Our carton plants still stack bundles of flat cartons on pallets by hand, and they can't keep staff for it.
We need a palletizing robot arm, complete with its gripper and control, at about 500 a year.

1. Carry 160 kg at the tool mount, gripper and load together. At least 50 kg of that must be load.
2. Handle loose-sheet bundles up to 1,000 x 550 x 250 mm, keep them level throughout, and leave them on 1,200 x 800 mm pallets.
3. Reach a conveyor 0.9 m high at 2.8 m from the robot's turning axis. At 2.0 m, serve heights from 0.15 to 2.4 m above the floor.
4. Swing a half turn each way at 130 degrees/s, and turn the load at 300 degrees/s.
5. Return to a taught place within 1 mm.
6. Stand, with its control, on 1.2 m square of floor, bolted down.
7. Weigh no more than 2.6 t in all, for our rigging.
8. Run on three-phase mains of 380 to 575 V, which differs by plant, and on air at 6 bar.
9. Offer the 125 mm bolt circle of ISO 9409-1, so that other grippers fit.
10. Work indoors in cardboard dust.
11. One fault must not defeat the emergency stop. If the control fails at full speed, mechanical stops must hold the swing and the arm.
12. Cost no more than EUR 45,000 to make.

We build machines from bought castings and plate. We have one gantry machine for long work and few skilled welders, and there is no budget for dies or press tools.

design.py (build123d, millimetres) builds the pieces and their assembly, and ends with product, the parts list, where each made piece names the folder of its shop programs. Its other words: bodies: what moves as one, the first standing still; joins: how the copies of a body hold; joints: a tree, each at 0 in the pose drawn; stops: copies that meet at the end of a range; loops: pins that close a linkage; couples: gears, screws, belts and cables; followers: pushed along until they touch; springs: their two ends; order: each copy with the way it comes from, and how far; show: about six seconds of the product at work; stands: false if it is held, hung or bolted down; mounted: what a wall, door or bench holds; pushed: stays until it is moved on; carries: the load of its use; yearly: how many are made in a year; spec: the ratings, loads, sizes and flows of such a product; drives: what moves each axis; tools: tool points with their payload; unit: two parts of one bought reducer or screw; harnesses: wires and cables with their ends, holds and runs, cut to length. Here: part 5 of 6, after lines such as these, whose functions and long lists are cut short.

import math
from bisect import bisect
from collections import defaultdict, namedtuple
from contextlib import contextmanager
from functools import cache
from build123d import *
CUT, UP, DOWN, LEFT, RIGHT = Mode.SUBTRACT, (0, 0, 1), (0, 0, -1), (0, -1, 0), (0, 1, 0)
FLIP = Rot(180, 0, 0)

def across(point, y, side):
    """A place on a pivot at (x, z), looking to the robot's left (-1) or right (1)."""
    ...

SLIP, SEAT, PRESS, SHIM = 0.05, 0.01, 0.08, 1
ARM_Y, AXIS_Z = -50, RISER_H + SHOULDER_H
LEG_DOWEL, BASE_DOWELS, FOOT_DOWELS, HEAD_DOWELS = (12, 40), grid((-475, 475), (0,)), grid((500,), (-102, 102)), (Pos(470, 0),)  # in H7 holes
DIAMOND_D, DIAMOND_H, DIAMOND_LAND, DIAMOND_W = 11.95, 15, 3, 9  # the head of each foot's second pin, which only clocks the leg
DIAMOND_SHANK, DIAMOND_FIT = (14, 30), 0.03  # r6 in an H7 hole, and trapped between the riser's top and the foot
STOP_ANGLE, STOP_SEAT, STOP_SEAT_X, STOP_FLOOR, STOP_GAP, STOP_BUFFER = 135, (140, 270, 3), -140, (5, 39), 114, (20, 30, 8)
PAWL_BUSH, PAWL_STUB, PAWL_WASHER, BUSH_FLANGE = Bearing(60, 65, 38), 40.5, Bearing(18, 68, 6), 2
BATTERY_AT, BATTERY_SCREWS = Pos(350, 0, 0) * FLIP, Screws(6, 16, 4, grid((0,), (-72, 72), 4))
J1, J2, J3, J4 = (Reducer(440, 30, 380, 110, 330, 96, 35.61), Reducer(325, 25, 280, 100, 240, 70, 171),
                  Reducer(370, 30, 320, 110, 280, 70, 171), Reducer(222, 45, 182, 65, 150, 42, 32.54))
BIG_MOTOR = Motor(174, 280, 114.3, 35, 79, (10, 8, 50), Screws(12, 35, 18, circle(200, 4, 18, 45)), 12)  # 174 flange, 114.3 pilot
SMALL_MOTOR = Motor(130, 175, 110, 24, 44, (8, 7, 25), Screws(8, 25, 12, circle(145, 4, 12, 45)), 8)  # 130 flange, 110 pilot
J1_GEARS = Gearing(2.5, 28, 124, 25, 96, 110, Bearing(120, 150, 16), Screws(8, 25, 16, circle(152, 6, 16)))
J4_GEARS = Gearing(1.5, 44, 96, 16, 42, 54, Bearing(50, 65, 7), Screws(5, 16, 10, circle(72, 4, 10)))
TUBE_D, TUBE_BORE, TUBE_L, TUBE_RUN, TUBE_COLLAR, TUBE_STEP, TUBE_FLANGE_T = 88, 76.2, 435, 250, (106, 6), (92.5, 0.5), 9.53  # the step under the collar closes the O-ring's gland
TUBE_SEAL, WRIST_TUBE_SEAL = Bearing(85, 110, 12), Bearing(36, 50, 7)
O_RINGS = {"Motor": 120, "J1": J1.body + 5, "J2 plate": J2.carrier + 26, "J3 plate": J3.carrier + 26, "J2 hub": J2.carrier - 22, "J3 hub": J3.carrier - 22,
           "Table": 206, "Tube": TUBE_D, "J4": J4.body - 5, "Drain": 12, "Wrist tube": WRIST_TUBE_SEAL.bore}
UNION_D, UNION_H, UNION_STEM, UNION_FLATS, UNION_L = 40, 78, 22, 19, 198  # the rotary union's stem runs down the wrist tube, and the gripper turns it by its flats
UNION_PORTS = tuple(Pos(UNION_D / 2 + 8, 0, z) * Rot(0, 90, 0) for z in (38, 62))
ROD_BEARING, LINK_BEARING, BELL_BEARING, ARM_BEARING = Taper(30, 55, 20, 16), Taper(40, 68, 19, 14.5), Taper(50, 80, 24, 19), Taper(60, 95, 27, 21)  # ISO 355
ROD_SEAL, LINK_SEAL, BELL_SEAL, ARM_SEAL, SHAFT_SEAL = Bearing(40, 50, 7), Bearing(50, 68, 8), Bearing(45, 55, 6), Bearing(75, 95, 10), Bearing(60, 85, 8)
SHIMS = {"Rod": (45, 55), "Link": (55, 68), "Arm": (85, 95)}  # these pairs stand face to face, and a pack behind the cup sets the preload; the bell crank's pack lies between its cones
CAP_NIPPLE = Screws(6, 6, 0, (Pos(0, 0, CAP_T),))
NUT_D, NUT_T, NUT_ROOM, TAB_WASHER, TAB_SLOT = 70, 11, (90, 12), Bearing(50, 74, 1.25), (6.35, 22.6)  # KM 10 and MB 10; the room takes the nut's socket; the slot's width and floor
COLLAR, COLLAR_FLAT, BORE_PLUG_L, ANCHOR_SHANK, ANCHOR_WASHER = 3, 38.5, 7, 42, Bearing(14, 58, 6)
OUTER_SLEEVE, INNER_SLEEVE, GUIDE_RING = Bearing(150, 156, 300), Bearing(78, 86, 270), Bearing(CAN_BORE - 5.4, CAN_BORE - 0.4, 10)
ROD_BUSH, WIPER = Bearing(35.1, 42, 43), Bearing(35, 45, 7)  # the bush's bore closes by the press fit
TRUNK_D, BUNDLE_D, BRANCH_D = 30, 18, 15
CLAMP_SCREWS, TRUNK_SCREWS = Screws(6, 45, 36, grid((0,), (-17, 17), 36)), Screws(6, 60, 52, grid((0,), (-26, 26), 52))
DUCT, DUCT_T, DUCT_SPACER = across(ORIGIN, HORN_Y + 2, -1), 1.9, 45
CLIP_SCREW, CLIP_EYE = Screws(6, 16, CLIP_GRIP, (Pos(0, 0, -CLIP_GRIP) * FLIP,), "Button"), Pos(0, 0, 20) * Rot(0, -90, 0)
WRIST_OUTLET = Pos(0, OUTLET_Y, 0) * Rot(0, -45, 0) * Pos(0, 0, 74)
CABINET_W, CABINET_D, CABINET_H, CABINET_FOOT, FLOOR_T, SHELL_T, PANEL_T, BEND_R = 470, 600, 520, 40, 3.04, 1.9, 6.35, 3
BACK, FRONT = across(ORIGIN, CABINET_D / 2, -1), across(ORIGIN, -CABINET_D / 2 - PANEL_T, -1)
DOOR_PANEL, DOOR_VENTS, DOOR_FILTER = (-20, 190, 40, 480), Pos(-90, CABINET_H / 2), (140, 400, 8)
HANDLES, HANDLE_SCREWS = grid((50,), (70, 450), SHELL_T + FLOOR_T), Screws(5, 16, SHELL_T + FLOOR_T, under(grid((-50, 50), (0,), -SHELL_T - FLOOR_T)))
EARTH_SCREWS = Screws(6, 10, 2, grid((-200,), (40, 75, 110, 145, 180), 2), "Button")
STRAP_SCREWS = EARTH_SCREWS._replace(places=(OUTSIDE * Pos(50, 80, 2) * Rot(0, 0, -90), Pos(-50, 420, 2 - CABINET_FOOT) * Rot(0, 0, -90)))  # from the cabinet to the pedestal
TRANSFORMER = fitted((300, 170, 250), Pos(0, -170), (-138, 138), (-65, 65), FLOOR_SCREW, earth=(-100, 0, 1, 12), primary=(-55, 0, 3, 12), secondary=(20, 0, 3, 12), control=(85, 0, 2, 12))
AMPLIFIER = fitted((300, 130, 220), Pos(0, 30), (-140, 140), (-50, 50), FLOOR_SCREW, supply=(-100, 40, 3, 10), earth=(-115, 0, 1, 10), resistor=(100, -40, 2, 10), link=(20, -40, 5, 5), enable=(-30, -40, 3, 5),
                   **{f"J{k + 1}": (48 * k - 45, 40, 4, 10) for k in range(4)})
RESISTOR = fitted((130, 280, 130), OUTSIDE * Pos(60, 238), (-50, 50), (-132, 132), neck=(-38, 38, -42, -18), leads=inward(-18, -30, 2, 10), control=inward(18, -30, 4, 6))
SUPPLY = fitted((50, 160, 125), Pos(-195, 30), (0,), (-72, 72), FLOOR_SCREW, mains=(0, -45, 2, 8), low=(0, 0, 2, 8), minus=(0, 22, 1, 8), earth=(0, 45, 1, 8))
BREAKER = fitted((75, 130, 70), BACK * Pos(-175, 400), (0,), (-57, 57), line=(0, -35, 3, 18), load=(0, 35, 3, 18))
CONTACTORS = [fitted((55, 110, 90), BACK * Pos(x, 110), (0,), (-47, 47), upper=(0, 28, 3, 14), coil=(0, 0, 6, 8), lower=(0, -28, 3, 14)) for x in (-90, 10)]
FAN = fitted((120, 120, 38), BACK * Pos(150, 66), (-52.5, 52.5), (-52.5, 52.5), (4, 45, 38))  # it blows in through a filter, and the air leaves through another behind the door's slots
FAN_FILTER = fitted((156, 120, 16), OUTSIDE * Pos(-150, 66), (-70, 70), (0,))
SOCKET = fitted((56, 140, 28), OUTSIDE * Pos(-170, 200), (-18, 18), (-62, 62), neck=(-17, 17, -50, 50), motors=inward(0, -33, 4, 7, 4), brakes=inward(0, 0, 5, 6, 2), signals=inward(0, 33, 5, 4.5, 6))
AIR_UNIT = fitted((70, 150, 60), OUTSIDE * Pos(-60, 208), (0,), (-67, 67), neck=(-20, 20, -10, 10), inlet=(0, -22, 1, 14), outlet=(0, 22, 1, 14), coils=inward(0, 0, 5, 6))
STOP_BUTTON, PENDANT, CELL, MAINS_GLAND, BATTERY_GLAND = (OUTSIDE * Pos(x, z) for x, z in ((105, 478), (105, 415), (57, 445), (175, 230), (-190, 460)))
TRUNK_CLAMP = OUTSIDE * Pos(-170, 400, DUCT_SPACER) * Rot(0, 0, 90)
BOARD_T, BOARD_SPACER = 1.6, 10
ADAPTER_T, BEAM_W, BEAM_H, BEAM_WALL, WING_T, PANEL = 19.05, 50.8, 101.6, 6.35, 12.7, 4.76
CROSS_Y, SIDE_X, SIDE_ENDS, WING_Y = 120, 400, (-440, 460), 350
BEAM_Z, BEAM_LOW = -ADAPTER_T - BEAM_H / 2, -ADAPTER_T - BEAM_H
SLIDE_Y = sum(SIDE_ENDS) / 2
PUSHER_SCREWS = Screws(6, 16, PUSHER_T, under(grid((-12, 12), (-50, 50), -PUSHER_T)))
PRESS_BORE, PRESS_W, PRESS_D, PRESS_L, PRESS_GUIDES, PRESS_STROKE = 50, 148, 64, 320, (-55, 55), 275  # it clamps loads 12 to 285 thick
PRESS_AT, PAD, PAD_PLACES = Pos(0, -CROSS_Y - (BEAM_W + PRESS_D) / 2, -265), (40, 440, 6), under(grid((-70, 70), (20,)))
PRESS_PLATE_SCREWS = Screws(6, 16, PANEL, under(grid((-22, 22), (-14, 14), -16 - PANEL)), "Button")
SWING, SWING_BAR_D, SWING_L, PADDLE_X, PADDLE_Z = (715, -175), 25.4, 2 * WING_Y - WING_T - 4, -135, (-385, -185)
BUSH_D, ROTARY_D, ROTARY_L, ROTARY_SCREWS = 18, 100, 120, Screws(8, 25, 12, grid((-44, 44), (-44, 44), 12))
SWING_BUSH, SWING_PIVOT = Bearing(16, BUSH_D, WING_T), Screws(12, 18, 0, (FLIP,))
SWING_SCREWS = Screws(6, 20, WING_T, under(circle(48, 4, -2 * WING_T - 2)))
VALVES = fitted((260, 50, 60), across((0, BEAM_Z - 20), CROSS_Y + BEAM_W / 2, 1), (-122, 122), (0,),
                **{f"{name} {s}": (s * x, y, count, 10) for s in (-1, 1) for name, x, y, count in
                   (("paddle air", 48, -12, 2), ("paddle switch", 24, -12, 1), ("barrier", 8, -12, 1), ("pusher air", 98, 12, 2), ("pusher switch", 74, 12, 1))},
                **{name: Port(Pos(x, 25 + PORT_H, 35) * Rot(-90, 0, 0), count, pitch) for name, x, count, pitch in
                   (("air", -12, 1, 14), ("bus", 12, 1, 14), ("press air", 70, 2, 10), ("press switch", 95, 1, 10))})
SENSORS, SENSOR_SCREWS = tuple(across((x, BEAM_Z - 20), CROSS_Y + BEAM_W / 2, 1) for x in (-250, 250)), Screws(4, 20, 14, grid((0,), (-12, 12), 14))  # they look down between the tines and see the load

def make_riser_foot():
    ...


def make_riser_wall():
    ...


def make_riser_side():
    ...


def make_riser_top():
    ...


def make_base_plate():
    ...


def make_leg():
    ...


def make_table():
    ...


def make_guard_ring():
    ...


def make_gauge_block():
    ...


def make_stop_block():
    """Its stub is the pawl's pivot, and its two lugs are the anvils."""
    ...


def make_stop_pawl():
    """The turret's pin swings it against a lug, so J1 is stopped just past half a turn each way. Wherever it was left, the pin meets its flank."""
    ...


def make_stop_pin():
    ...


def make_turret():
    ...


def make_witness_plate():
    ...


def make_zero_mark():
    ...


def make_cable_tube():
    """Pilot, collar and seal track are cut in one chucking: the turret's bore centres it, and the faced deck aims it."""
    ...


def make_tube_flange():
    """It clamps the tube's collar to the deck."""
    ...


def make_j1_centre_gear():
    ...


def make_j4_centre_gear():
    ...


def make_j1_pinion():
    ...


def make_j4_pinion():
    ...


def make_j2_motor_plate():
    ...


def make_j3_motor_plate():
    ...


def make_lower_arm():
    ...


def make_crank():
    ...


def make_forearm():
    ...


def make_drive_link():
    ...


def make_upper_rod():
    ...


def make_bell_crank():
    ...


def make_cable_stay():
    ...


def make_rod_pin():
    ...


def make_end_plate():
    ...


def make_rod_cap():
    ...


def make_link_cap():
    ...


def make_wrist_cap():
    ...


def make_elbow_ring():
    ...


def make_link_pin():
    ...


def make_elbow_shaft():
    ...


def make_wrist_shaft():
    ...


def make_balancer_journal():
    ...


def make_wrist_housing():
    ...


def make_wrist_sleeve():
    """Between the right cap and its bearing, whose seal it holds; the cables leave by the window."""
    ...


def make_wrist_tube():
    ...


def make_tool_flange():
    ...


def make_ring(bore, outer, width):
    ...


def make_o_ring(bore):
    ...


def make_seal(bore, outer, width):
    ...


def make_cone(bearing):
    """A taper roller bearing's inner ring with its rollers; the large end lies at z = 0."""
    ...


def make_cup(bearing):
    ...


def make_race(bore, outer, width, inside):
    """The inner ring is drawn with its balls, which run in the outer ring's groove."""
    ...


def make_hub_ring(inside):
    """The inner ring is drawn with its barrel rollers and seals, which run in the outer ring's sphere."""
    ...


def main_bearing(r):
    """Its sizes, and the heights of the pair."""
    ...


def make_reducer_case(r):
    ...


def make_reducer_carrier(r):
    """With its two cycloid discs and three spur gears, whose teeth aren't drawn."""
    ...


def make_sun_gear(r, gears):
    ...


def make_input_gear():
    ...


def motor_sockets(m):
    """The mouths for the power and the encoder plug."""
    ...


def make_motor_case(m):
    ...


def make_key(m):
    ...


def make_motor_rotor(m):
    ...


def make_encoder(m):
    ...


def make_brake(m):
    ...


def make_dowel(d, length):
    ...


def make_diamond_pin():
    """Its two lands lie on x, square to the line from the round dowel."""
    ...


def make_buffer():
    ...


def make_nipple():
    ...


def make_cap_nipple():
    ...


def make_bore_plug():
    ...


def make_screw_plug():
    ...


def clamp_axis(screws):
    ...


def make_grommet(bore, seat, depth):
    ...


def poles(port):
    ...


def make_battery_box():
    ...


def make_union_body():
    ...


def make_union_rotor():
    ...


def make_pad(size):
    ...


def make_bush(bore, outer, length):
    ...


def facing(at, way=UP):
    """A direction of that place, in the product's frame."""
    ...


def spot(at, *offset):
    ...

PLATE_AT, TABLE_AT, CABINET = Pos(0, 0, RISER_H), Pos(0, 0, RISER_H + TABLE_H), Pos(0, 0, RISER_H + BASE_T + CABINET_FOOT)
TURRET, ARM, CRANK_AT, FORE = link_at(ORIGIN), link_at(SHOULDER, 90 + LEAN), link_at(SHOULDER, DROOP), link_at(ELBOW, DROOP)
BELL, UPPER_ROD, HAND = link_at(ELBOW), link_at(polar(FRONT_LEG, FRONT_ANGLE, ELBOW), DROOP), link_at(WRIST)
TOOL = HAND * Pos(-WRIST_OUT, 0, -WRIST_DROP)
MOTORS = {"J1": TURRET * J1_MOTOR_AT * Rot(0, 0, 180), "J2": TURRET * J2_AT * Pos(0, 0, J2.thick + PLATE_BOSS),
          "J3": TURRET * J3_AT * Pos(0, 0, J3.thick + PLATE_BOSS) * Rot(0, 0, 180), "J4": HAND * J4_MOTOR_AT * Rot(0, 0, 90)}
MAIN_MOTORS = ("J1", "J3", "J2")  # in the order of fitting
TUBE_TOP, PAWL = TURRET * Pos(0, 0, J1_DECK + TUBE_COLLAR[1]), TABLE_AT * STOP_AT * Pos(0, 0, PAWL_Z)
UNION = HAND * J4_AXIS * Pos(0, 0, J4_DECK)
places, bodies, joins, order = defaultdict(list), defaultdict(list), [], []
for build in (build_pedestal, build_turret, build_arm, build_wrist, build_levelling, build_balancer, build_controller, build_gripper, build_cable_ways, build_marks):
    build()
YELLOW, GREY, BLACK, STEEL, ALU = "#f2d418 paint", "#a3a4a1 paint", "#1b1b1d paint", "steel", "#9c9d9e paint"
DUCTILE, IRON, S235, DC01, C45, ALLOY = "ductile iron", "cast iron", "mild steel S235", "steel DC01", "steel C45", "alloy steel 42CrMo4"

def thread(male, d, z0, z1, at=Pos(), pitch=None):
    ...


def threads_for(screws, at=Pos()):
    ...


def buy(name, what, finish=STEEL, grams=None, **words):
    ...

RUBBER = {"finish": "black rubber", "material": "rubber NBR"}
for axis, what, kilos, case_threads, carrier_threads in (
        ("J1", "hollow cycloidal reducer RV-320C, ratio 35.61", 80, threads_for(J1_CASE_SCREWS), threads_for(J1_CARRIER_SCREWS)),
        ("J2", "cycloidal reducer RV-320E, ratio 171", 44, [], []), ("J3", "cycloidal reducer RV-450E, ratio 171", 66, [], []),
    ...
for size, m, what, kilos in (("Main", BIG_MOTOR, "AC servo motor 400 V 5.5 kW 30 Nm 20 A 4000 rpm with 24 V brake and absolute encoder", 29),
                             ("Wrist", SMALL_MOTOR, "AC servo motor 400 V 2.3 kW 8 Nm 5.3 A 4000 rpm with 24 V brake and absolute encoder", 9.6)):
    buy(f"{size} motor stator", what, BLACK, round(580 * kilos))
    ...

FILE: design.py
for name, number, seal in (("Rod", 33006, ROD_SEAL), ("Link", 32008, LINK_SEAL), ("Bell", 33010, BELL_SEAL), ("Arm", 33012, ARM_SEAL)):
    for ring in ("cone", "cup"):
        buy(f"{name} bearing {ring}", f"taper roller bearing {number}", "chrome", material="bearing steel 100Cr6")
    buy(f"{name} seal", "shaft seal {} x {} x {}".format(*seal), **RUBBER)
for name, sizes in SHIMS.items():
    buy(f"{name} shim", "shim rings {} x {}, a pack of about 1 mm in steps of 0.05".format(*sizes), material=DC01)
for name, what in (("J1 gear", "deep groove ball bearing 61824"), ("J4 gear", "deep groove ball bearing 61810"), ("Hub", "sealed spherical roller bearing BS2-2216-2RS C3, 80 x 140 x 40, greased for life")):
    for ring in ("inner", "outer"):
        buy(f"{name} bearing {ring}", what, "chrome", material="bearing steel 100Cr6")
for name, bore in O_RINGS.items():
    buy(f"{name} O-ring", f"ORING {bore}x3", **RUBBER)
for name, device, what, finish, grams in (
        ("Transformer", TRANSFORMER, "three-phase transformer, tapped 380 to 575 V, to 400 V, 10.5 kVA, with a fused 200 V 2 A control winding", "dark grey paint", 62000),
        ("Servo amplifier", AMPLIFIER, "four-axis servo amplifier 400 V, 3 x 60 A and 1 x 20 A peak, with two-channel safe torque off and dynamic brake", "#e8c81c plastic", 11000),
        ("Braking resistor", RESISTOR, "braking resistor 33 ohm 1.5 kW in a touch guard, with 24 V blower and thermostat", "zinc steel", 5200),
        ("Power supply", SUPPLY, "power supply 200 V to 24 V 10 A", "aluminium", 900),
        ("Breaker", BREAKER, "circuit breaker for transformers and main switch, 3 poles, 690 V 16 A, lockable", "black plastic", 900),
        ("Contactor", CONTACTORS[0], "contactor, 3 poles, 40 A, coil 24 V, with mirror contact and 6 A auxiliary contact", "light grey plastic", 600),
        ("Fan", FAN, "fan 120 mm 24 V 18 W", "black plastic", 330),
        ("Fan filter", FAN_FILTER, "louvred grille 120 with filter mat, IP54", "light grey plastic", 90),
        ("Robot socket", SOCKET, "modular heavy-duty panel socket, 690 V, 16 contacts of 40 A and 40 of 10 A", "aluminium", 350),
        ("Air unit", AIR_UNIT, "air filter and regulator 6 bar, with lockable shut-off valve and monitored two-channel dump and soft-start valve 24 V", "aluminium", 1100),
        ("Valve terminal", VALVES, "valve terminal 24 V, five 5/3 exhaust-centre valves on their own supply, pilot check valves for the press, pressure switch and inputs, RS-485", "black plastic", 1100)):
    buy(name, what, finish, grams)
for name, seal in (("Tube seal", TUBE_SEAL), ("Wrist tube seal", WRIST_TUBE_SEAL), ("Shaft seal", SHAFT_SEAL)):
    buy(name, "shaft seal {} x {} x {}".format(*seal), **RUBBER)
buy("Rod wiper", "rod wiper {} x {} x {}".format(*WIPER), **RUBBER)
buy("Bore plug", f"rubber-coated end cover 35 x {BORE_PLUG_L}", **RUBBER)
buy("Guide shell", f"piston guide band {GUIDE_RING.width} x 2.5, cut to half a turn", "brown plastic", material="PTFE")
buy("Stop buffer", "self-adhesive polyurethane pad {} x {} x {}".format(*STOP_BUFFER), "black rubber", material="TPU")
buy("Pawl washer", "washer DIN 1052 {} x {} x {}".format(*PAWL_WASHER), "zinc steel", material=S235)
buy("Door filter", "filter mat {} x {} x {} in a self-adhesive clip frame, IP54".format(*DOOR_FILTER), "black plastic", 120)
buy("Union body", what := "rotary union for air, bore 6, with a slip ring of six ways, 24 V 2 A", "aluminium", 220)
buy("Union rotor", what, STEEL, 540)
buy("Trunk grommet", "split cable grommet 76", **RUBBER)
buy("Wrist grommet", "split cable grommet 32", **RUBBER)
buy("Buffer", "rubber buffer 42 x 28 with M8 stud", grams=60, threads=[thread(True, 8, 0, -12)], **RUBBER)
buy("Nose buffer", "polyurethane buffer 42 x 28, 95 Shore A, with M8 stud", "black rubber", 60, material="TPU", threads=[thread(True, 8, 0, -12)])
buy("Grease nipple", "grease nipple DIN 71412 M10 x 1.5", "zinc steel", 10, threads=[thread(True, 10, 0, -10)])
buy("Cap nipple", "flush grease nipple DIN 3405 M6", "zinc steel", 2, threads=[thread(True, CAP_NIPPLE.size, 0, -CAP_NIPPLE.length)])
buy("Screw plug", "hexagon socket plug M10 x 1.5, coated with sealant", "zinc steel", 5, threads=[thread(True, 10, 0, -10)])
buy("Weld nut", "hexagon weld nut DIN 929 M6", GREY, material=S235, threads=[thread(False, 6, 0, 5)])
buy("Lock nut", "bearing lock nut KM 10, M50 x 1.5", STEEL, 140, threads=[thread(False, BELL_BEARING.bore, 0, NUT_T, pitch=1.5)])
buy("Tab washer", "tab washer DIN 5406 MB 10", material=DC01)
buy("Bell spacer", "support and shim rings DIN 988 50 x 62, a pack of about 6 mm in steps of 0.05", material=C45)
buy("Pinion washer", "washer 8.4 x 30 x 3", material=C45)
buy("Earth screw", "ISO7380 M6x10", "zinc steel")
buy("Earth lock washer", "serrated lock washer DIN 6798 A 6.4", "zinc steel", 1)
buy("Rod stud", "ROD M20x60")
buy("Tool dowel", "hardened dowel pin ISO 8735 10 x 30, with M6 thread for drawing", material="bearing steel 100Cr6", threads=[thread(False, 6, 0, 10)])
buy("Leg dowel", "ISO2338 {}x{}".format(*LEG_DOWEL))
buy("Diamond pin", f"diamond locating pin, hardened and ground, shank {DIAMOND_SHANK[0]} r6 x {DIAMOND_SHANK[1]}, head {DIAMOND_D} x {DIAMOND_H}", material="tool steel O1")
buy("Anchor washer", "washer DIN 1052 {} x {} x {}".format(*ANCHOR_WASHER), YELLOW, material=S235)
buy("Cable clamp", f"two-part cable clamp {BUNDLE_D}", "black plastic", 40, material="PP")
buy("Branch clamp", f"two-part cable clamp {BRANCH_D}", "black plastic", 40, material="PP")
buy("Cable clip", f"hinged pipe clip {BUNDLE_D} with M6 brass insert", "black plastic", 10, material="PA6", threads=[thread(False, CLIP_SCREW.size, 0, 8)])
buy("Trunk clamp", f"two-part cable clamp {TRUNK_D}", "black plastic", 70, material="PP")
for name, size, length in (("Long spacer", 6, DUCT_SPACER), ("Board spacer", 3, BOARD_SPACER)):
    buy(name, f"hexagon spacer M{size} x {length}, male and female", "zinc steel", material=S235, threads=[thread(True, size, 0, -2 * size), thread(False, size, length, length - 2 * size)])
for name, d, what, finish, grams in (("Mains gland", 25, "cable gland M25", "black plastic", 25), ("Battery gland", 12, "cable gland M12 x 1.5", "black plastic", 6),
                                     ("Pendant socket", 25, "M23 panel socket, 19 contacts, for operator box and teach pendant", "nickel", 70),
                                     ("Cell socket", 25, "M23 panel socket, 9 contacts, for fence and line", "nickel", 70), ("Stop button", 22, "emergency stop button, 2 NC contacts", "red plastic", 60)):
    buy(name, what, finish, grams, threads=[thread(True, d, 0, -PANEL_T - 6, pitch=1.5)])
    buy(f"Panel nut M{d}", f"panel nut M{d} x 1.5", "black plastic", 4, threads=[thread(False, d, 0, 5, pitch=1.5)])
buy("Battery box", "battery box with lid, four D cells and a 0.5 A fuse, 6 V", "dark grey plastic", 900)
buy("Door handle", "bow handle 100", GREY, 70, threads=threads_for(HANDLE_SCREWS))
buy("Pusher cylinder", what := "guided rodless air cylinder 32 x 660 with end switches", "aluminium", 3400)
buy("Pusher carriage", what, "aluminium", 700, threads=threads_for(PUSHER_SCREWS))
buy("Press cylinder", what := f"guided air cylinder {PRESS_BORE} x {PRESS_STROKE} with end switches", "aluminium", 5400)
buy("Press ram", what, STEEL, 3500, threads=threads_for(PRESS_PLATE_SCREWS))
buy("Press pad", "self-adhesive rubber strip {} x {} x {}".format(*PAD), **RUBBER)
buy("Rotary actuator", what := "double-vane rotary air actuator 90 Nm with flange and end switches", "aluminium", 3300)
buy("Rotary flange", what, STEEL, 900, threads=threads_for(SWING_SCREWS))
for name, sizes in (("Swing bush", SWING_BUSH), ("Pawl bush", PAWL_BUSH)):
    buy(name, "flanged plain bush {} x {} x {}".format(*sizes), "bronze", material="phosphor bronze")
buy("Shoulder screw", "shoulder screw 16 x 20, M12", "blackened steel", 80, threads=[thread(True, 12, 0, -18)])
buy("Light barrier", "diffuse-reflection light barrier 24 V, with background suppression", "dark grey plastic", 20)


# Wiring
# The plant's 380 to 575 V, up to 16 A: mains gland, breaker, transformer
# 400 V, 15 A: transformer, two contactors in series, amplifier; the braking resistor on its DC link takes 1.5 kW
# 400 V from the amplifier: robot socket, motors of 1.5 Nm/A, whose back-EMF is 350 V at full speed (at rated torque J1 17 A, J2 15 A, J3 20 A and J4 5.3 A; 54 A at J3's peak)
# 200 V, 1.5 A: the transformer's fused control winding, power supply
# 24 V, 10 A: power supply, stop board's fuses; from there both fans, the main board, the amplifier's logic, the pendant and the valve terminal's logic
# Stop: two channels of opposite polarity run through the button, the operator box and pendant, and the fence or, with the key at teach, the enabling switch
# Each holds a force-guided relay; a third starts them as the reset button is let go, if relays, contactors and dump valve have all dropped
# Each relay feeds one contactor, one safe-torque-off input and one coil of the dump valve, through the resistor's thermostat; each contactor has its own switch in minus
# Both in series feed the gripper's valves and, through both contactors, the four brake switches (0.6 A each)
# 5 V, 1 A: the main board's converter, four encoders on RS-485; 6 V: the battery box keeps their turn counts
# Earth: the mains lead, each unit and the pedestal have a screw of their own on the cabinet; turret and wrist are earthed through their motors' cables
# The 24 V supply's minus is earthed at one screw, so that a fault from a motor core trips the amplifier; each screen has its own pin in every plug,
# and reaches the cabinet through the main board's spacers
# The operator box (stop, reset, key) and its pendant stand outside the fence; fence and line plug into the cell socket; all belong to the cell and are left out
# Air, 6 bar: air unit with dump valve, hose in the trunk, rotary union, valve terminal, cylinders; end switches and light barriers go to the valve terminal's inputs

AXES, PHASES = ("J1", "J2", "J3", "J4"), ("brown", "black", "grey")
MOTOR_AMPS, BRAKE_AMPS = dict(zip(AXES, (17, 15, 20, 5.3))), 0.6
SENSED = {"SAFE_A": "SENSE_A", "SAFE_B": "SENSE_B", "VENTED": "SENSE_KM", "BRAKES": "SENSE_BRAKES", "TEACH": "SENSE_TEACH", "COOL": "SENSE_COOL"}
BOARD_LINK = ["+24V", "GND", "SERVO_ON", *SENSED.values(), *(f"FREE_{axis}" for axis in AXES)]
ENCODER_NETS = {axis: ["+5V", "GND", f"{axis}_A", f"{axis}_B", "BATTERY", "SCREEN"] for axis in AXES}
MOTOR_NETS = {axis: [f"{axis}_U", f"{axis}_V", f"{axis}_W", "PE"] for axis in AXES}
BRAKE_NETS = {axis: ["BRAKES", f"BRAKE_{axis}"] for axis in AXES}
TOOL_NETS = ["AUX", "GND", "BUS_A", "BUS_B", "SCREEN"]
STOP_PINS = {"J1": ["SUPPLY", "GND"], "J2": ["LOOP", "STOP_A", "GND", "STOP_B"],
             "J3": ["STOP_A", "STOP_B", "CHARGE", "STORE", "RESET", "LOOP", "TEACH", "SAFE_A", "SAFE_B", "FENCE_A", "FENCE_B"],
             "J4": ["OUT_A", "KM_A", "LOOP", "RUN", "OUT_B", "KM_B", "MIRROR", "BRAKES"], "J5": [*sum(BRAKE_NETS.values(), []), "VALVES"], "J6": ["FANS", "GND"], "J7": BOARD_LINK,
             "J8": ["FENCE_B", "FENCE_A", "SAFE_B", "SAFE_A", "HALT_IN", "HALT_OUT"], "J9": ["OUT_A", "OUT_B", "GND"], "J10": ["OUT_A", "OUT_B", "GND", "MIRROR", "VENTED"],
             "J11": ["FANS", "GND", "LOOP", "COOL"]}
MAIN_PINS = {"J1": BOARD_LINK, "J2": ["+24V", "GND", "AMP_A", "AMP_B", "SCREEN"], "J3": ["PENDANT", "GND", "PENDANT_H", "PENDANT_L"], "J4": ["BATTERY", "GND"],
             "J5": sum(ENCODER_NETS.values(), []), "J6": ["CELL_H", "CELL_L", "GND"], "J7": TOOL_NETS}


def end(copy, at, by, **words):
    return {"on": copy, "by": by, "at": spot(at), "out": facing(at), "row": facing(at, (1, 0, 0)), **words}


def terminal(copy, unit, name, by="ferrule", frame=CABINET):
    port = unit.ports[name]
    return end(copy, frame * unit.at * port.at, by, pins={str(k): spot(frame * unit.at * at) for k, at in enumerate(poles(port), 1)})


def hold(copy, at, how="by"):
    return {how: copy, "at": spot(at), "along": facing(at)}


def fork(frame, at, along, **words):
    return {"at": spot(frame, *at), "along": facing(frame, along), **words}


def via(frame, *points):
    return [spot(frame, *point) for point in points]


def wires(nets, size, colours, amps, a="a", b="b", first=(1, 1), kind=""):
    colour = lambda k, net: "green-yellow" if net == "PE" else colours[k % len(colours)]
    return [[net, f"{a}.{first[0] + k}", f"{b}.{first[1] + k}", f"{size} mm2 {colour(k, net)} {kind}".strip(), amps * (net != "PE")] for k, net in enumerate(nets)]


def cable(kind, d, a, b, nets, amps, first=(1, 1), colours=("brown", "blue", "white", "green", "grey")):
    """A screen's drain wire takes a pin like a core."""
    left, load = iter(colours), lambda net: amps * (net not in ("PE", "BATTERY", "SCREEN"))
    return {"kind": kind, "d": d, "from": a, "to": b, "cores": [[net, str(first[0] + k), str(first[1] + k), "black" if net == "SCREEN" else next(left), load(net)] for k, net in enumerate(nets)]}


def hose(d, a, b):
    return {"kind": f"PU hose {d}x{d - 2}", "d": d, "from": a, "to": b}


def cabinet_lead(name, a, b, length, points, cover="ties", **conductors):
    return {"name": name, "after": "Braking resistor-1", "ends": {"a": a, "b": b}, "runs": [{"via": ["a", length, *via(CABINET, *points), "b"], **({"cover": cover} if cover else {})}], **conductors}


def power_wiring():
    transformer, amplifier, supply = (lambda name, c=c, u=u: terminal(c, u, name) for c, u in (("Transformer-1", TRANSFORMER), ("Servo amplifier-1", AMPLIFIER), ("Power supply-1", SUPPLY)))
    contactor = lambda k, name: terminal(f"Contactor-{k}", CONTACTORS[k - 1], name)
    earth = [{**end(f"Earth screw-{k}", CABINET * BACK * at * Rot(0, 90, 0), "ring M6"), "row": LEFT} for k, at in enumerate(EARTH_SCREWS.places, 1)]
    three = lambda name, size, amps: wires([f"{name}{k}" for k in (1, 2, 3)], size, PHASES, amps, kind="600 V")
    gland = CABINET * MAINS_GLAND
    yield {"name": "Mains", "after": "Braking resistor-1",
           "ends": {"plant": {"by": "open", "at": spot(CABINET, -175, 470, 7 - CABINET_FOOT), "out": LEFT}, "a": {"by": "strip", **fork(gland, (0, 0, -30), DOWN)}, "b": terminal("Breaker-1", BREAKER, "line"), "pe": earth[3]},
           "holds": {"gland": hold("Mains gland-1", gland * Pos(0, 0, 8))},
           "runs": [["plant", 370, *via(CABINET, (-175, 400, 20), (-175, 395, 180)), "gland", 38, "a"], ["a", 270, *via(CABINET, (-175, 170, 260), (-175, 160, 340)), "b"], ["a", 290, *via(CABINET, (-165, 195, 215), (-135, 205, 170), (-135, 275, 152)), "pe"]],
           "cables": [cable("4x4 cable 600 V", 12, "plant", "a", ["L1", "L2", "L3", "PE"], 15, colours=(*PHASES, "green-yellow"))],
           "wires": three("L", 4, 15) + wires(["PE"], 4, (), 0, b="pe", first=(4, 1))}
    yield cabinet_lead("Primary", terminal("Breaker-1", BREAKER, "load"), transformer("primary"), 555, [(-175, 60, 435), (-70, -150, 400)], wires=three("P", 4, 15))
    yield cabinet_lead("Secondary", transformer("secondary"), contactor(1, "upper"), 675, [(10, -130, 335), (-140, -50, 335), (-150, 120, 280), (-105, 130, 160)], wires=three("S", 4, 15))
    yield cabinet_lead("Contactor bridge", contactor(1, "lower"), contactor(2, "lower"), 220, [(-75, 130, 75), (-5, 130, 75)], None, wires=three("K", 4, 15))
    yield cabinet_lead("Amplifier supply", contactor(2, "upper"), amplifier("supply"), 360, [(0, 130, 160), (-60, 130, 280), (-95, 90, 305)], wires=three("A", 4, 15))
    yield cabinet_lead("Control supply", transformer("control"), supply("mains"), 615, [(70, -120, 360), (-100, -70, 370), (-190, -25, 320)], wires=wires(["C1", "C2"], 1.5, ["red"], 1.5))
    yield cabinet_lead("Resistor", amplifier("resistor"), terminal("Braking resistor-1", RESISTOR, "leads"), 540, [(125, -8, 280), (180, 20, 245), (150, 115, 190), (50, 160, 185), (-35, 235, 205)], wires=wires(["DC_PLUS", "CHOPPER"], 2.5, ["black 600 V"], 6.7))
    for name, k, unit, length, points in (("Transformer", 0, transformer, 755, [(-150, 270, 30), (-160, 120, 20), (-160, -60, 60), (-160, -120, 270), (-120, -160, 300)]),
                                          ("Supply", 1, supply, 310, [(-155, 275, 75), (-180, 170, 130), (-195, 100, 175)]), ("Amplifier", 2, amplifier, 405, [(-150, 275, 112), (-165, 150, 200), (-150, 45, 270)])):
        yield cabinet_lead(f"{name} earth", earth[k], unit("earth"), length, points, None, wires=wires(["PE"], 4, (), 0))
    yield cabinet_lead("24 V earth", earth[4], supply("minus"), 330, [(-155, 275, 182), (-195, 200, 195), (-205, 80, 200)], None, wires=[["PE>GND", "a.1", "b.1", "2.5 mm2 green-yellow", 0]])
    strap = {name: {**end(f"Earth screw-{k}", CABINET * at * Rot(0, 90, 0), "ring M6"), "row": facing(at)} for name, k, at in zip("ab", (6, 7), STRAP_SCREWS.places)}
    yield {"name": "Pedestal earth", "after": "Earth screw-7", "ends": strap, "runs": [["a", 165, "b"]], "wires": wires(["PE"], 6, (), 0)}
    yield {"name": "Motor outputs", "after": "Braking resistor-1", "ends": {"b": terminal("Robot socket-1", SOCKET, "motors"), **{axis: amplifier(axis) for axis in AXES}},
           "holds": {"fork": fork(CABINET, (150, 130, 275), (0.4, 0.6, -0.7))},
           "runs": [*({"via": [axis, length, *via(CABINET, (x, 80, z)), "fork"], "cover": "ties"} for axis, length, x, z in zip(AXES, (305, 245, 190, 140), (10, 45, 80, 110), (335, 322, 308, 295))), {"via": ["fork", 200, "b"], "cover": "ties"}],
           "wires": [wire for k, axis in enumerate(AXES) for wire in wires(MOTOR_NETS[axis], 1.5 if axis == "J4" else 6, PHASES, MOTOR_AMPS[axis], a=axis, first=(1, 4 * k + 1), kind="600 V")]}

def control_wiring():
    stop, main = (lambda ref, copy=copy: {"board": copy, "ref": ref, "keyed": "coding pins"} for copy in ("Stop board-1", "Main board-1"))
    pair = ("red", "blue")
    yield cabinet_lead("24 V", stop("J1"), terminal("Power supply-1", SUPPLY, "low"), 350, [(-120, 200, 265), (-190, 120, 240), (-195, 40, 200)], "twisted", wires=wires(STOP_PINS["J1"], 1.5, pair, 6.5))
    yield cabinet_lead("Stop button", stop("J2"), end("Stop button-1", CABINET * STOP_BUTTON * Pos(0, 0, -40) * FLIP, "ferrule", pitch=5), 245, [(-118, 210, 365), (-115, 200, 450)], wires=wires(STOP_PINS["J2"], 0.5, pair, 0.1))
    yield cabinet_lead("Brakes", stop("J5"), terminal("Robot socket-1", SOCKET, "brakes"), 215, [(90, 222, 262), (145, 218, 208)], wires=wires(STOP_PINS["J5"], 0.75, pair, BRAKE_AMPS))
    yield cabinet_lead("Fan", stop("J6"), end("Fan-1", CABINET * FAN.at * Pos(-40, 60, 12) * Rot(-90, 0, 0), "lead", pitch=2), 230, [(22, 250, 235), (40, 270, 178), (95, 285, 160)], "twisted", wires=wires(STOP_PINS["J6"], 0.25, pair, 0.75))
    yield cabinet_lead("Safe torque off", stop("J9"), terminal("Servo amplifier-1", AMPLIFIER, "enable"), 430, [(-5, 170, 330), (-30, 60, 375), (-30, -8, 310)], "twisted", wires=wires(STOP_PINS["J9"], 0.5, pair, 0.05))
    yield cabinet_lead("Dump valve", stop("J10"), terminal("Air unit-1", AIR_UNIT, "coils"), 125, [(52, 235, 242)], wires=wires(STOP_PINS["J10"], 0.5, pair, 0.1))
    yield cabinet_lead("Blower and thermostat", stop("J11"), terminal("Braking resistor-1", RESISTOR, "control"), 120, [(-76, 238, 240)], wires=wires(STOP_PINS["J11"], 0.5, pair, 0.6))
    yield cabinet_lead("Board link", stop("J7"), main("J1"), 115, [(18, 235, 368)], None, wires=wires(BOARD_LINK[:2], 0.25, pair, 1.5) + wires(BOARD_LINK[2:], 0.25, ["grey"], 0.01, first=(3, 3)))
    yield cabinet_lead("Amplifier link", main("J2"), terminal("Servo amplifier-1", AMPLIFIER, "link"), 435, [(60, 180, 395), (25, 10, 370)], None, cables=[cable("4x0.25 screened cable", 5.2, "a", "b", MAIN_PINS["J2"], 0.8)])
    yield {"name": "Encoders and tool bus", "after": "Braking resistor-1", "ends": {"a": main("J5"), "tool": main("J7"), "b": terminal("Robot socket-1", SOCKET, "signals")},
           "runs": [{"via": ["a", 335, *via(CABINET, (120, 195, 390), (165, 200, 275)), "b"], "cover": "ties"}, ["tool", 300, *via(CABINET, (100, 215, 360), (150, 210, 270)), "b"]],
           "cables": [*(cable("5x0.25 screened cable", 5.5, "a", "b", nets, 0.3, (6 * k + 1, 6 * k + 1)) for k, nets in enumerate(ENCODER_NETS.values())),
                      cable("4x0.25 screened cable", 5.2, "tool", "b", TOOL_NETS, 0.3, (1, len(MAIN_PINS["J5"]) + 1))]}
    yield {"name": "Contactor coils", "after": "Braking resistor-1", "ends": {"a": stop("J4"), **{f"km{k}": terminal(f"Contactor-{k}", CONTACTORS[k - 1], "coil") for k in (1, 2)}},
           "holds": {"fork": fork(CABINET, (-40, 170, 160), DOWN)},
           "runs": [{"via": ["a", 185, *via(CABINET, (-40, 200, 255)), "fork"], "cover": "ties"}, ["fork", 110, *via(CABINET, (-62, 160, 112)), "km1"], ["fork", 110, *via(CABINET, (-18, 160, 112)), "km2"]],
           "wires": [*wires(STOP_PINS["J4"][:3], 0.5, pair, 0.2, b="km1"), *wires(STOP_PINS["J4"][4:7], 0.5, pair, 0.2, b="km2", first=(5, 1)), *wires(["MIRROR_LINK"], 0.5, pair, 0.01, "km1", "km2", (5, 5)),
                     *([net, a, b, "0.75 mm2 red", 4 * BRAKE_AMPS] for net, a, b in (("RUN", "a.4", "km1.4"), ("BRAKE_LINK", "km1.6", "km2.6"), ("BRAKES", "km2.4", "a.8")))]}
    for name, at, loops, data, low, high, lengths in (("Pendant", PENDANT, "J3", "J3", (-80, 228, 378), (-62, 232, 412), (150, 150)), ("Cell", CELL, "J8", "J6", (-38, 205, 395), (-38, 240, 456), (210, 110))):
        yield {"name": name, "after": "Braking resistor-1", "ends": {"a": stop(loops), "data": main(data), "b": end(f"{name} socket-1", CABINET * at * Pos(0, 0, -PANEL_T - 12) * FLIP, "solder", pitch=1.5)},
               "runs": [{"via": ["a", lengths[0], *via(CABINET, low), "b"], "cover": "ties"}, {"via": ["data", lengths[1], *via(CABINET, high), "b"], "cover": "twisted"}],
               "wires": wires(STOP_PINS[loops], 0.5, pair, 0.1) + wires(MAIN_PINS[data], 0.25, pair, 0.3, "data", first=(1, len(STOP_PINS[loops]) + 1))}
    box = TABLE_AT * Pos(0, 0, 2) * BATTERY_AT
    yield {"name": "Battery", "after": "@controller", "ends": {"a": {**main("J4"), "fitted_in_place": True}, "b": end("Battery box-1", box * Pos(0, -40, 125), "lead", pitch=2)},
           "holds": {"gland": hold("Battery gland-1", CABINET * BATTERY_GLAND)},
           "runs": [["a", 175, *via(CABINET, (130, 230, 465)), "gland", 635, *via(CABINET, (205, 370, 500), (260, 260, 600), (335, 70, 740)), "b"]],
           "cables": [cable("2x0.25 cable", 5, "a", "b", MAIN_PINS["J4"], 0.01)]}
    yield {"name": "Air supply", "ends": {"a": {"by": "open", "at": spot(CABINET, 60, 500, 6 - CABINET_FOOT), "out": LEFT}, "b": terminal("Air unit-1", AIR_UNIT, "inlet", "fitting")},
           "runs": [["a", 290, *via(CABINET, (60, 445, 10), (60, 435, 135)), "b"]], "cables": [hose(10, "a", "b")]}


def slim_line(nets, end_name, first, size, amps):
    """Through the wrist: the supply as a twisted pair of single cores, and the signals in a 4 mm screened cable, which bears 500 degrees a metre."""
    return (wires(nets[:2], size, ("red", "blue"), amps, "plug", end_name, (first, 1), "flex 600 V"),
            cable(f"{len(nets) - 3}x0.14 screened robot cable", 4, "plug", end_name, nets[2:], 0.05, (first + 2, 3), ("white", "green", "grey")))


def robot_harness():
    """The motors' cores lie loose in the sleeves, so that they bear the twist in J1 and the hollow shafts; every core beside them is insulated for 600 V too.
    The bundle is clamped untwisted with each joint at the middle of its travel: the wrist then twists it by 68 degrees each way, 460 degrees a metre at most."""
    ends = {"plug": {**end("Robot socket-1", CABINET * SOCKET.at * Pos(0, 0, SOCKET.size[2]), "heavy-duty 56"), "exit": UP, "amps": 40},
            "air": terminal("Air unit-1", AIR_UNIT, "outlet", "fitting"), "tool air": end("Union body-1", UNION * UNION_PORTS[0], "fitting"),
            "tool bus": end("Union body-1", UNION * UNION_PORTS[1], "M12 8", fitted_in_place=True)}
    cores, bus = slim_line(TOOL_NETS, "tool bus", 51, 0.5, 0.5)
    cores += wires(["VALVES"], 0.5, ["orange"], 0.5, "plug", "tool bus", (25, 6), "flex 600 V")
    cables = [hose(8, "air", "tool air"), bus]
    for k, axis in enumerate(AXES):  # the plug has the motors on 1 to 16, the brakes on 17 to 24, the valves on 25, and the signals from 27
        wrist, stator, power, brake = axis == "J4", f"{axis} stator", 4 * k + 1, 2 * k + 17
        size, number, m, plug = ("Wrist", 1, SMALL_MOTOR, "M17 6") if wrist else ("Main", MAIN_MOTORS.index(axis) + 1, BIG_MOTOR, "M23 6")
        for part, socket, by in zip(("stator", "encoder"), motor_sockets(m), (plug, "M12 8")):
            ends[f"{axis} {part}"] = end(f"{size} motor {part}-{number}", MOTORS[axis] * socket * Rot(0, 0, 90 * wrist), by, exit=(1, 0, 0) if wrist else facing(MOTORS[axis], DOWN), fitted_in_place=True)
        if not wrist:
            ends[stator]["mm2"] = 6  # the plug's largest crimp contacts
        cores += wires(MOTOR_NETS[axis], 1 if wrist else 6, PHASES, MOTOR_AMPS[axis], "plug", stator, (power, 1), "flex 600 V")
        cores += wires(BRAKE_NETS[axis], 0.5, ("red", "blue"), BRAKE_AMPS, "plug", stator, (brake, 5), "flex 600 V")
        if wrist:
            supply, signals = slim_line(ENCODER_NETS[axis], f"{axis} encoder", 6 * k + 27, 0.25, 0.2)
            cores += supply
        else:
            signals = cable("5x0.25 screened robot cable", 5.7, "plug", f"{axis} encoder", ENCODER_NETS[axis], 0.2, (6 * k + 27, 1))
        cables.append(signals)
    clamps = {"Cable clamp": ("duct", "post", "rod foot", "rod middle", "rod head", "bell"), "Branch clamp": ("J2 clamp", "J3 clamp")}
    holds = {"trunk": hold("Trunk clamp-1", CABINET * TRUNK_CLAMP * clamp_axis(TRUNK_SCREWS)), "turret": hold("Trunk grommet-1", TUBE_TOP * Pos(0, 0, -8)),
             **{name: hold(f"{piece}-{k}", at * clamp_axis(CLAMP_SCREWS)) for piece, names in clamps.items() for k, (name, at) in enumerate(zip(names, places[piece]), 1)},
             **{name: hold(f"Cable clip-{k}", at * CLIP_EYE) for name, k, at in zip(("arch", "neck"), (1, 2), places["Cable clip"])},
             "wrist": hold("Wrist grommet-1", HAND * WRIST_OUTLET * Pos(0, 0, -3)), "J1": fork(TURRET, (-44, 140, -192), (0.15, -0.93, -0.33))}
    drops = {"J2": spot(TURRET, -335, -240, -250), "J3": spot(TURRET, -335, 290, -250)}
    sleeved = lambda colour, *way: {"via": list(way), "cover": f"{colour} sleeve"}
    runs = [sleeved("black", "plug", 180, "trunk", 1325, *via(CABINET, (150, 360, 520), (-60, 300, 560), (-130, 130, 570), (-30, 10, 660), (0, 0, 780), (0, 0, 1000)), "turret"),
            ["air", 275, *via(CABINET, (80, 420, 240), (150, 400, 310)), "trunk"],
            sleeved("black", "turret", 210, *via(TURRET, (-16, 45, -225)), "J1"),
            sleeved("black", "turret", 440, *via(TURRET, (-30, -55, -215), (-70, -165, -235), (-135, -222, -265)), "J2 clamp"),
            sleeved("black", "turret", 510, *via(TURRET, (-35, 45, -220), (-50, 150, -245), (-62, 245, -262), (-140, 275, -272)), "J3 clamp"),
            sleeved("black", "J1", 200, "J1 stator"), ["J1", 225, "J1 encoder"],
            *(sleeved("black", f"{axis} clamp", 350, point, f"{axis} stator") for axis, point in drops.items()),
            *([f"{axis} clamp", 410, point, f"{axis} encoder"] for axis, point in drops.items()),
            sleeved("grey", "turret", 415, *via(TURRET, (2, -60, -235), (8, -200, -240), (50, -274, -228)), "duct", 220, "post",
                    625, *via(TURRET, (150, -390, 270)), "rod foot", 375, "rod middle", 375, "rod head", 570, *via(BELL, (560, -385, 210), (450, -390, 275)), "bell",
                    1345, *via(BELL, (110, -356, 60), (20, -335, 11), (0, -270, 0), (0, -110, 0)), *via(FORE, (-45, ARM_Y, 45), (-330, ARM_Y, 140)), "arch",
                    325, "neck", 500, *via(FORE, (-1230, ARM_Y - 16, 0), (-1288, ARM_Y + 4, 0)), *via(HAND, (0, 0, 0), (0, 45, 0)), "wrist"),
            sleeved("black", "wrist", 255, *via(HAND, (-120, 170, 105)), "J4 stator"), sleeved("black", "wrist", 295, *via(HAND, (-125, 165, 140)), "J4 encoder"),
            ["wrist", 240, *via(HAND, (-105, 75, 72), (-160, 12, 35)), "tool air"], sleeved("black", "wrist", 205, *via(HAND, (-100, 75, 85), (-140, 18, 62)), "tool bus")]
    return {"name": "Robot cable", "after": "Trunk clamp-1", "ends": ends, "holds": holds, "runs": runs, "wires": cores, "cables": cables}


def gripper_wiring():
    valve = lambda name, by: terminal("Valve terminal-1", VALVES, name, by, TOOL)
    socket = lambda name: end("Valve terminal-1", TOOL * VALVES.at * VALVES.ports[name].at, "M8 4", keyed="numbered sleeves")
    switch = lambda a, b, name: cable("4x0.25 cable", 4.4, a, b, ["AUX", "GND", f"{name} out", f"{name} in"], 0.05)

    def lines(name, ports, copy, at, holds, runs):
        """Two hoses and the end switches' cable, from the valve terminal to a cylinder."""
        return {"name": name, "after": "Press plate-1", "holds": holds, "runs": runs,
                "ends": {"valve": valve(ports.format("air"), "fitting"), "input": socket(ports.format("switch")), "ports": end(copy, at * Pos(-7, 0), "fitting", pitch=10), "switches": end(copy, at * Pos(12, 0), "lead", pitch=1.5)},
                "cables": [hose(6, "valve", "ports"), hose(6, "valve", "ports"), switch("input", "switches", name)]}

    top, wing = -ADAPTER_T + 7, WING_Y + WING_T / 2 + 8
    for k, s, side in ((1, -1, "Outer"), (2, 1, "Inner")):
        over = (s * SIDE_X, wing + 5, top + 4)
        yield lines(f"{side} paddle", f"paddle {{}} {s}", f"Rotary actuator-{k}", TOOL * Pos(s * (SWING[0] - ROTARY_D / 2), WING_Y + 40, SWING[1]) * Rot(0, -90 * s, 0),
                    {"root": fork(TOOL, (s * 480, wing, -30), (s, 0, -0.2), tie=f"Rear wing-{k}"), "wing": fork(TOOL, (s * 560, wing, -48), (s * 0.9, 0, -0.4), tie=f"Rear wing-{k}")},
                    [["valve", 525, *via(TOOL, (s * 150, 330, -40), over), "root"], ["input", 535, *via(TOOL, (s * 140, 345, -40), over), "root"],
                     {"via": ["root", 85, "wing"], "cover": "spiral"}, ["wing", 185, "ports"], ["wing", 190, "switches"]])
        yield {"name": f"{side} barrier", "after": "Press plate-1", "ends": {"a": socket(f"barrier {s}"), "b": end(f"Light barrier-{k}", TOOL * SENSORS[k - 1] * Pos(0, 0, SENSOR_SCREWS.grip), "lead", pitch=1.5)},
               "runs": [["a", 395, *via(TOOL, (s * 110, 315, -110), (s * 235, 250, -100)), "b"]], "cables": [switch("a", "b", f"{side} barrier")]}
        yield lines(f"{side} pusher", f"pusher {{}} {s}", f"Pusher cylinder-{k}", TOOL * Pos(s * (SIDE_X - 25), SLIDE_Y + 412, BEAM_LOW - 25) * Rot(0, -90 * s, 0), {}, [["valve", 400, "ports"], ["input", 405, "switches"]])
    yield lines("Press", "press {}", "Press cylinder-1", TOOL * PRESS_AT * across((45, 70), PRESS_D / 2, 1), {}, [["valve", 375, *via(TOOL, (65, 100, -195)), "ports"], ["input", 365, *via(TOOL, (90, 100, -205)), "switches"]])
    stem = lambda x, by, **words: end("Union rotor-1", UNION * Pos(x, 0, -UNION_L) * FLIP, by, **words)
    for name, x, a, b, length, line in (("Tool air", -12, stem(-4, "fitting"), valve("air", "fitting"), 400, hose(8, "a", "b")),
                                        ("Tool bus", 12, stem(6, "lead", pitch=1), end("Valve terminal-1", TOOL * VALVES.at * VALVES.ports["bus"].at, "M12 8"), 365,
                                         cable("5x0.5 screened robot cable", 6.7, "a", "b", [*TOOL_NETS, "VALVES"], 0.5))):
        yield {"name": name, "ends": {"a": a, "b": b}, "runs": [["a", length, *via(TOOL, (x, 15, -170), (x, 105, -230)), "b"]], "cables": [line]}


harnesses = [*power_wiring(), *control_wiring(), *gripper_wiring(), robot_harness()]


def hinge(name, on, moves, at, axis=LEFT, **words):
    return {"name": name, "type": "hinge", "on": on, "moves": moves, "at": spot(at), "axis": axis, **words}


def slide(name, on, moves, at, axis, travel):
    return {"name": name, "type": "slide", "on": on, "moves": moves, "at": spot(at), "axis": axis, "range": travel}


MIDDLE = Pos(0, ARM_Y, 0)

if __name__ == "__main__":
    assembly = Compound(children=[
        places["Riser foot"][0] * make_riser_foot(),  # Riser foot-1
        *[at * make_riser_wall() for at in places["Riser wall"]],  # Riser wall
        *[at * make_riser_side() for at in places["Riser side"]],  # Riser side
        places["Riser top"][0] * make_riser_top(),  # Riser top-1
        *[at * make_dowel(*LEG_DOWEL) for at in places["Leg dowel"]],  # Leg dowel
        *[at * make_diamond_pin() for at in places["Diamond pin"]],  # Diamond pin
        places["Base plate"][0] * make_base_plate(),  # Base plate-1
        *[at * make_leg() for at in places["Leg"]],  # Leg
        places["Table"][0] * make_table(),  # Table-1
        places["Battery box"][0] * make_battery_box(),  # Battery box-1
        places["Guard ring"][0] * make_guard_ring(),  # Guard ring-1
        places["Gauge block"][0] * make_gauge_block(),  # Gauge block-1
        places["Stop block"][0] * make_stop_block(),  # Stop block-1
        *[at * make_pad(STOP_BUFFER) for at in places["Stop buffer"]],  # Stop buffer
        places["Pawl bush"][0] * make_bush(*PAWL_BUSH),  # Pawl bush-1
        places["Stop pawl"][0] * make_stop_pawl(),  # Stop pawl-1
        places["Pawl washer"][0] * make_ring(*PAWL_WASHER),  # Pawl washer-1
        places["Tube seal"][0] * make_seal(*TUBE_SEAL),  # Tube seal-1
        places["Table O-ring"][0] * make_o_ring(O_RINGS["Table"]),  # Table O-ring-1
        places["J1 reducer case"][0] * make_reducer_case(J1),  # J1 reducer case-1
        places["J1 reducer carrier"][0] * make_reducer_carrier(J1),  # J1 reducer carrier-1
        *[at * make_ring(*main_bearing(J1)[0]) for at in places["J1 main bearing"]],  # J1 main bearing
        places["J1 oil seal"][0] * make_seal(J1.carrier, J1.carrier + 16, 8),  # J1 oil seal-1
        places["J1 sun gear"][0] * make_sun_gear(J1, J1_GEARS),  # J1 sun gear-1
        places["J1 centre gear"][0] * make_j1_centre_gear(),  # J1 centre gear-1
        places["J1 gear bearing inner"][0] * make_race(*J1_GEARS.bearing, True),  # J1 gear bearing inner-1
        places["J1 gear bearing outer"][0] * make_race(*J1_GEARS.bearing, False),  # J1 gear bearing outer-1
        places["J1 O-ring"][0] * make_o_ring(O_RINGS["J1"]),  # J1 O-ring-1
        places["Turret"][0] * make_turret(),  # Turret-1
        places["Stop pin"][0] * make_stop_pin(),  # Stop pin-1
        places["Tube O-ring"][0] * make_o_ring(O_RINGS["Tube"]),  # Tube O-ring-1
        places["Cable tube"][0] * make_cable_tube(),  # Cable tube-1
        places["Tube flange"][0] * make_tube_flange(),  # Tube flange-1
        places["Trunk grommet"][0] * make_grommet(TRUNK_D, TUBE_BORE, 20),  # Trunk grommet-1
        places["Cable stay"][0] * make_cable_stay(),  # Cable stay-1
        *[at * make_motor_case(BIG_MOTOR) for at in places["Main motor stator"]],  # Main motor stator
        *[at * make_motor_rotor(BIG_MOTOR) for at in places["Main motor rotor"]],  # Main motor rotor
        *[at * make_brake(BIG_MOTOR) for at in places["Main motor brake"]],  # Main motor brake
        *[at * make_encoder(BIG_MOTOR) for at in places["Main motor encoder"]],  # Main motor encoder
        *[at * make_o_ring(O_RINGS["Motor"]) for at in places["Motor O-ring"]],  # Motor O-ring
        *[at * make_key(BIG_MOTOR) for at in places["Main motor key"]],  # Main motor key
        places["J1 pinion"][0] * make_j1_pinion(),  # J1 pinion-1
        *[at * make_end_plate() for at in places["End plate"]],  # End plate
        *[at * make_nipple() for at in places["Grease nipple"]],  # Grease nipple
        *[at * make_screw_plug() for at in places["Screw plug"]],  # Screw plug
        *[at * make_buffer() for at in places["Buffer"]],  # Buffer
        *[at * make_buffer() for at in places["Nose buffer"]],  # Nose buffer
        *[at * make_zero_mark() for at in places["Zero mark"]],  # Zero mark
        *[at * make_witness_plate() for at in places["Witness plate"]],  # Witness plate
        places["Hub bearing inner"][0] * make_hub_ring(True),  # Hub bearing inner-1
        places["Hub bearing outer"][0] * make_hub_ring(False),  # Hub bearing outer-1
        places["Crank"][0] * make_crank(),  # Crank-1
        places["Drive link"][0] * make_drive_link(),  # Drive link-1
        *[at * make_link_pin() for at in places["Link pin"]],  # Link pin
        *[at * make_seal(*LINK_SEAL) for at in places["Link seal"]],  # Link seal
        *[at * make_cone(LINK_BEARING) for at in places["Link bearing cone"]],  # Link bearing cone
        *[at * make_cup(LINK_BEARING) for at in places["Link bearing cup"]],  # Link bearing cup
        *[at * make_ring(*SHIMS["Link"], SHIM) for at in places["Link shim"]],  # Link shim
        *[at * make_link_cap() for at in places["Link cap"]],  # Link cap
        *[at * make_link_cap() for at in places["Link cover"]],  # Link cover
        *[at * make_cap_nipple() for at in places["Cap nipple"]],  # Cap nipple
        places["J3 reducer case"][0] * make_reducer_case(J3),  # J3 reducer case-1
        places["J3 reducer carrier"][0] * make_reducer_carrier(J3),  # J3 reducer carrier-1
        *[at * make_ring(*main_bearing(J3)[0]) for at in places["J3 main bearing"]],  # J3 main bearing
        places["J3 oil seal"][0] * make_seal(J3.carrier, J3.carrier + 16, 8),  # J3 oil seal-1
        places["J3 hub O-ring"][0] * make_o_ring(O_RINGS["J3 hub"]),  # J3 hub O-ring-1
        places["J3 plate O-ring"][0] * make_o_ring(O_RINGS["J3 plate"]),  # J3 plate O-ring-1
        places["J3 motor plate"][0] * make_j3_motor_plate(),  # J3 motor plate-1
        places["J3 input gear"][0] * make_input_gear(),  # J3 input gear-1
        places["Lower arm"][0] * make_lower_arm(),  # Lower arm-1
        places["J2 reducer case"][0] * make_reducer_case(J2),  # J2 reducer case-1
        places["J2 reducer carrier"][0] * make_reducer_carrier(J2),  # J2 reducer carrier-1
        *[at * make_ring(*main_bearing(J2)[0]) for at in places["J2 main bearing"]],  # J2 main bearing
        places["J2 oil seal"][0] * make_seal(J2.carrier, J2.carrier + 16, 8),  # J2 oil seal-1
        places["J2 hub O-ring"][0] * make_o_ring(O_RINGS["J2 hub"]),  # J2 hub O-ring-1
        places["J2 plate O-ring"][0] * make_o_ring(O_RINGS["J2 plate"]),  # J2 plate O-ring-1
        places["J2 motor plate"][0] * make_j2_motor_plate(),  # J2 motor plate-1
        places["J2 input gear"][0] * make_input_gear(),  # J2 input gear-1
        places["Forearm"][0] * make_forearm(),  # Forearm-1
        places["Elbow shaft"][0] * make_elbow_shaft(),  # Elbow shaft-1
        *[at * make_bore_plug() for at in places["Bore plug"]],  # Bore plug
        *[at * make_seal(*ARM_SEAL) for at in places["Arm seal"]],  # Arm seal
        *[at * make_cone(ARM_BEARING) for at in places["Arm bearing cone"]],  # Arm bearing cone
        *[at * make_cup(ARM_BEARING) for at in places["Arm bearing cup"]],  # Arm bearing cup
        *[at * make_ring(*SHIMS["Arm"], SHIM) for at in places["Arm shim"]],  # Arm shim
        places["Elbow ring"][0] * make_elbow_ring(),  # Elbow ring-1
        *[at * make_seal(*SHAFT_SEAL) for at in places["Shaft seal"]],  # Shaft seal
        places["Balancer journal"][0] * make_balancer_journal(),  # Balancer journal-1
        places["Wrist housing"][0] * make_wrist_housing(),  # Wrist housing-1
        places["J4 reducer case"][0] * make_reducer_case(J4),  # J4 reducer case-1
        places["J4 reducer carrier"][0] * make_reducer_carrier(J4),  # J4 reducer carrier-1
        *[at * make_ring(*main_bearing(J4)[0]) for at in places["J4 main bearing"]],  # J4 main bearing
        places["J4 oil seal"][0] * make_seal(J4.carrier, J4.carrier + 16, 8),  # J4 oil seal-1
        places["J4 sun gear"][0] * make_sun_gear(J4, J4_GEARS),  # J4 sun gear-1
        places["J4 O-ring"][0] * make_o_ring(O_RINGS["J4"]),  # J4 O-ring-1
        places["J4 centre gear"][0] * make_j4_centre_gear(),  # J4 centre gear-1
        places["J4 gear bearing inner"][0] * make_race(*J4_GEARS.bearing, True),  # J4 gear bearing inner-1
        places["J4 gear bearing outer"][0] * make_race(*J4_GEARS.bearing, False),  # J4 gear bearing outer-1
        places["Wrist tube O-ring"][0] * make_o_ring(O_RINGS["Wrist tube"]),  # Wrist tube O-ring-1
        places["Wrist tube"][0] * make_wrist_tube(),  # Wrist tube-1
        places["Union body"][0] * make_union_body(),  # Union body-1
        places["Union rotor"][0] * make_union_rotor(),  # Union rotor-1
        places["Wrist tube seal"][0] * make_seal(*WRIST_TUBE_SEAL),  # Wrist tube seal-1
        places["Drain O-ring"][0] * make_o_ring(O_RINGS["Drain"]),  # Drain O-ring-1
        places["Tool flange"][0] * make_tool_flange(),  # Tool flange-1
        places["Wrist motor stator"][0] * make_motor_case(SMALL_MOTOR),  # Wrist motor stator-1
        places["Wrist motor rotor"][0] * make_motor_rotor(SMALL_MOTOR),  # Wrist motor rotor-1
        places["Wrist motor brake"][0] * make_brake(SMALL_MOTOR),  # Wrist motor brake-1
        places["Wrist motor encoder"][0] * make_encoder(SMALL_MOTOR),  # Wrist motor encoder-1
        places["Wrist motor key"][0] * make_key(SMALL_MOTOR),  # Wrist motor key-1
        places["J4 pinion"][0] * make_j4_pinion(),  # J4 pinion-1
        places["Pinion washer"][0] * make_ring(8.4, 30, 3),  # Pinion washer-1
        *[at * make_rod_pin() for at in places["Rod pin"]],  # Rod pin
        places["Wrist grommet"][0] * make_grommet(BUNDLE_D, 32, 10),  # Wrist grommet-1
        places["Wrist shaft"][0] * make_wrist_shaft(),  # Wrist shaft-1
        *[at * make_wrist_cap() for at in places["Wrist cap"]],  # Wrist cap
        places["Wrist sleeve"][0] * make_wrist_sleeve(),  # Wrist sleeve-1
        places["Upper rod"][0] * make_upper_rod(),  # Upper rod-1
        *[at * make_seal(*ROD_SEAL) for at in places["Rod seal"]],  # Rod seal
        *[at * make_cone(ROD_BEARING) for at in places["Rod bearing cone"]],  # Rod bearing cone
        *[at * make_cup(ROD_BEARING) for at in places["Rod bearing cup"]],  # Rod bearing cup
        *[at * make_ring(*SHIMS["Rod"], SHIM) for at in places["Rod shim"]],  # Rod shim
        *[at * make_rod_cap() for at in places["Rod cap"]],  # Rod cap
        places["Bell crank"][0] * make_bell_crank(),  # Bell crank-1
        places["Bell seal"][0] * make_seal(*BELL_SEAL),  # Bell seal-1
        *[at * make_cone(BELL_BEARING) for at in places["Bell bearing cone"]],  # Bell bearing cone
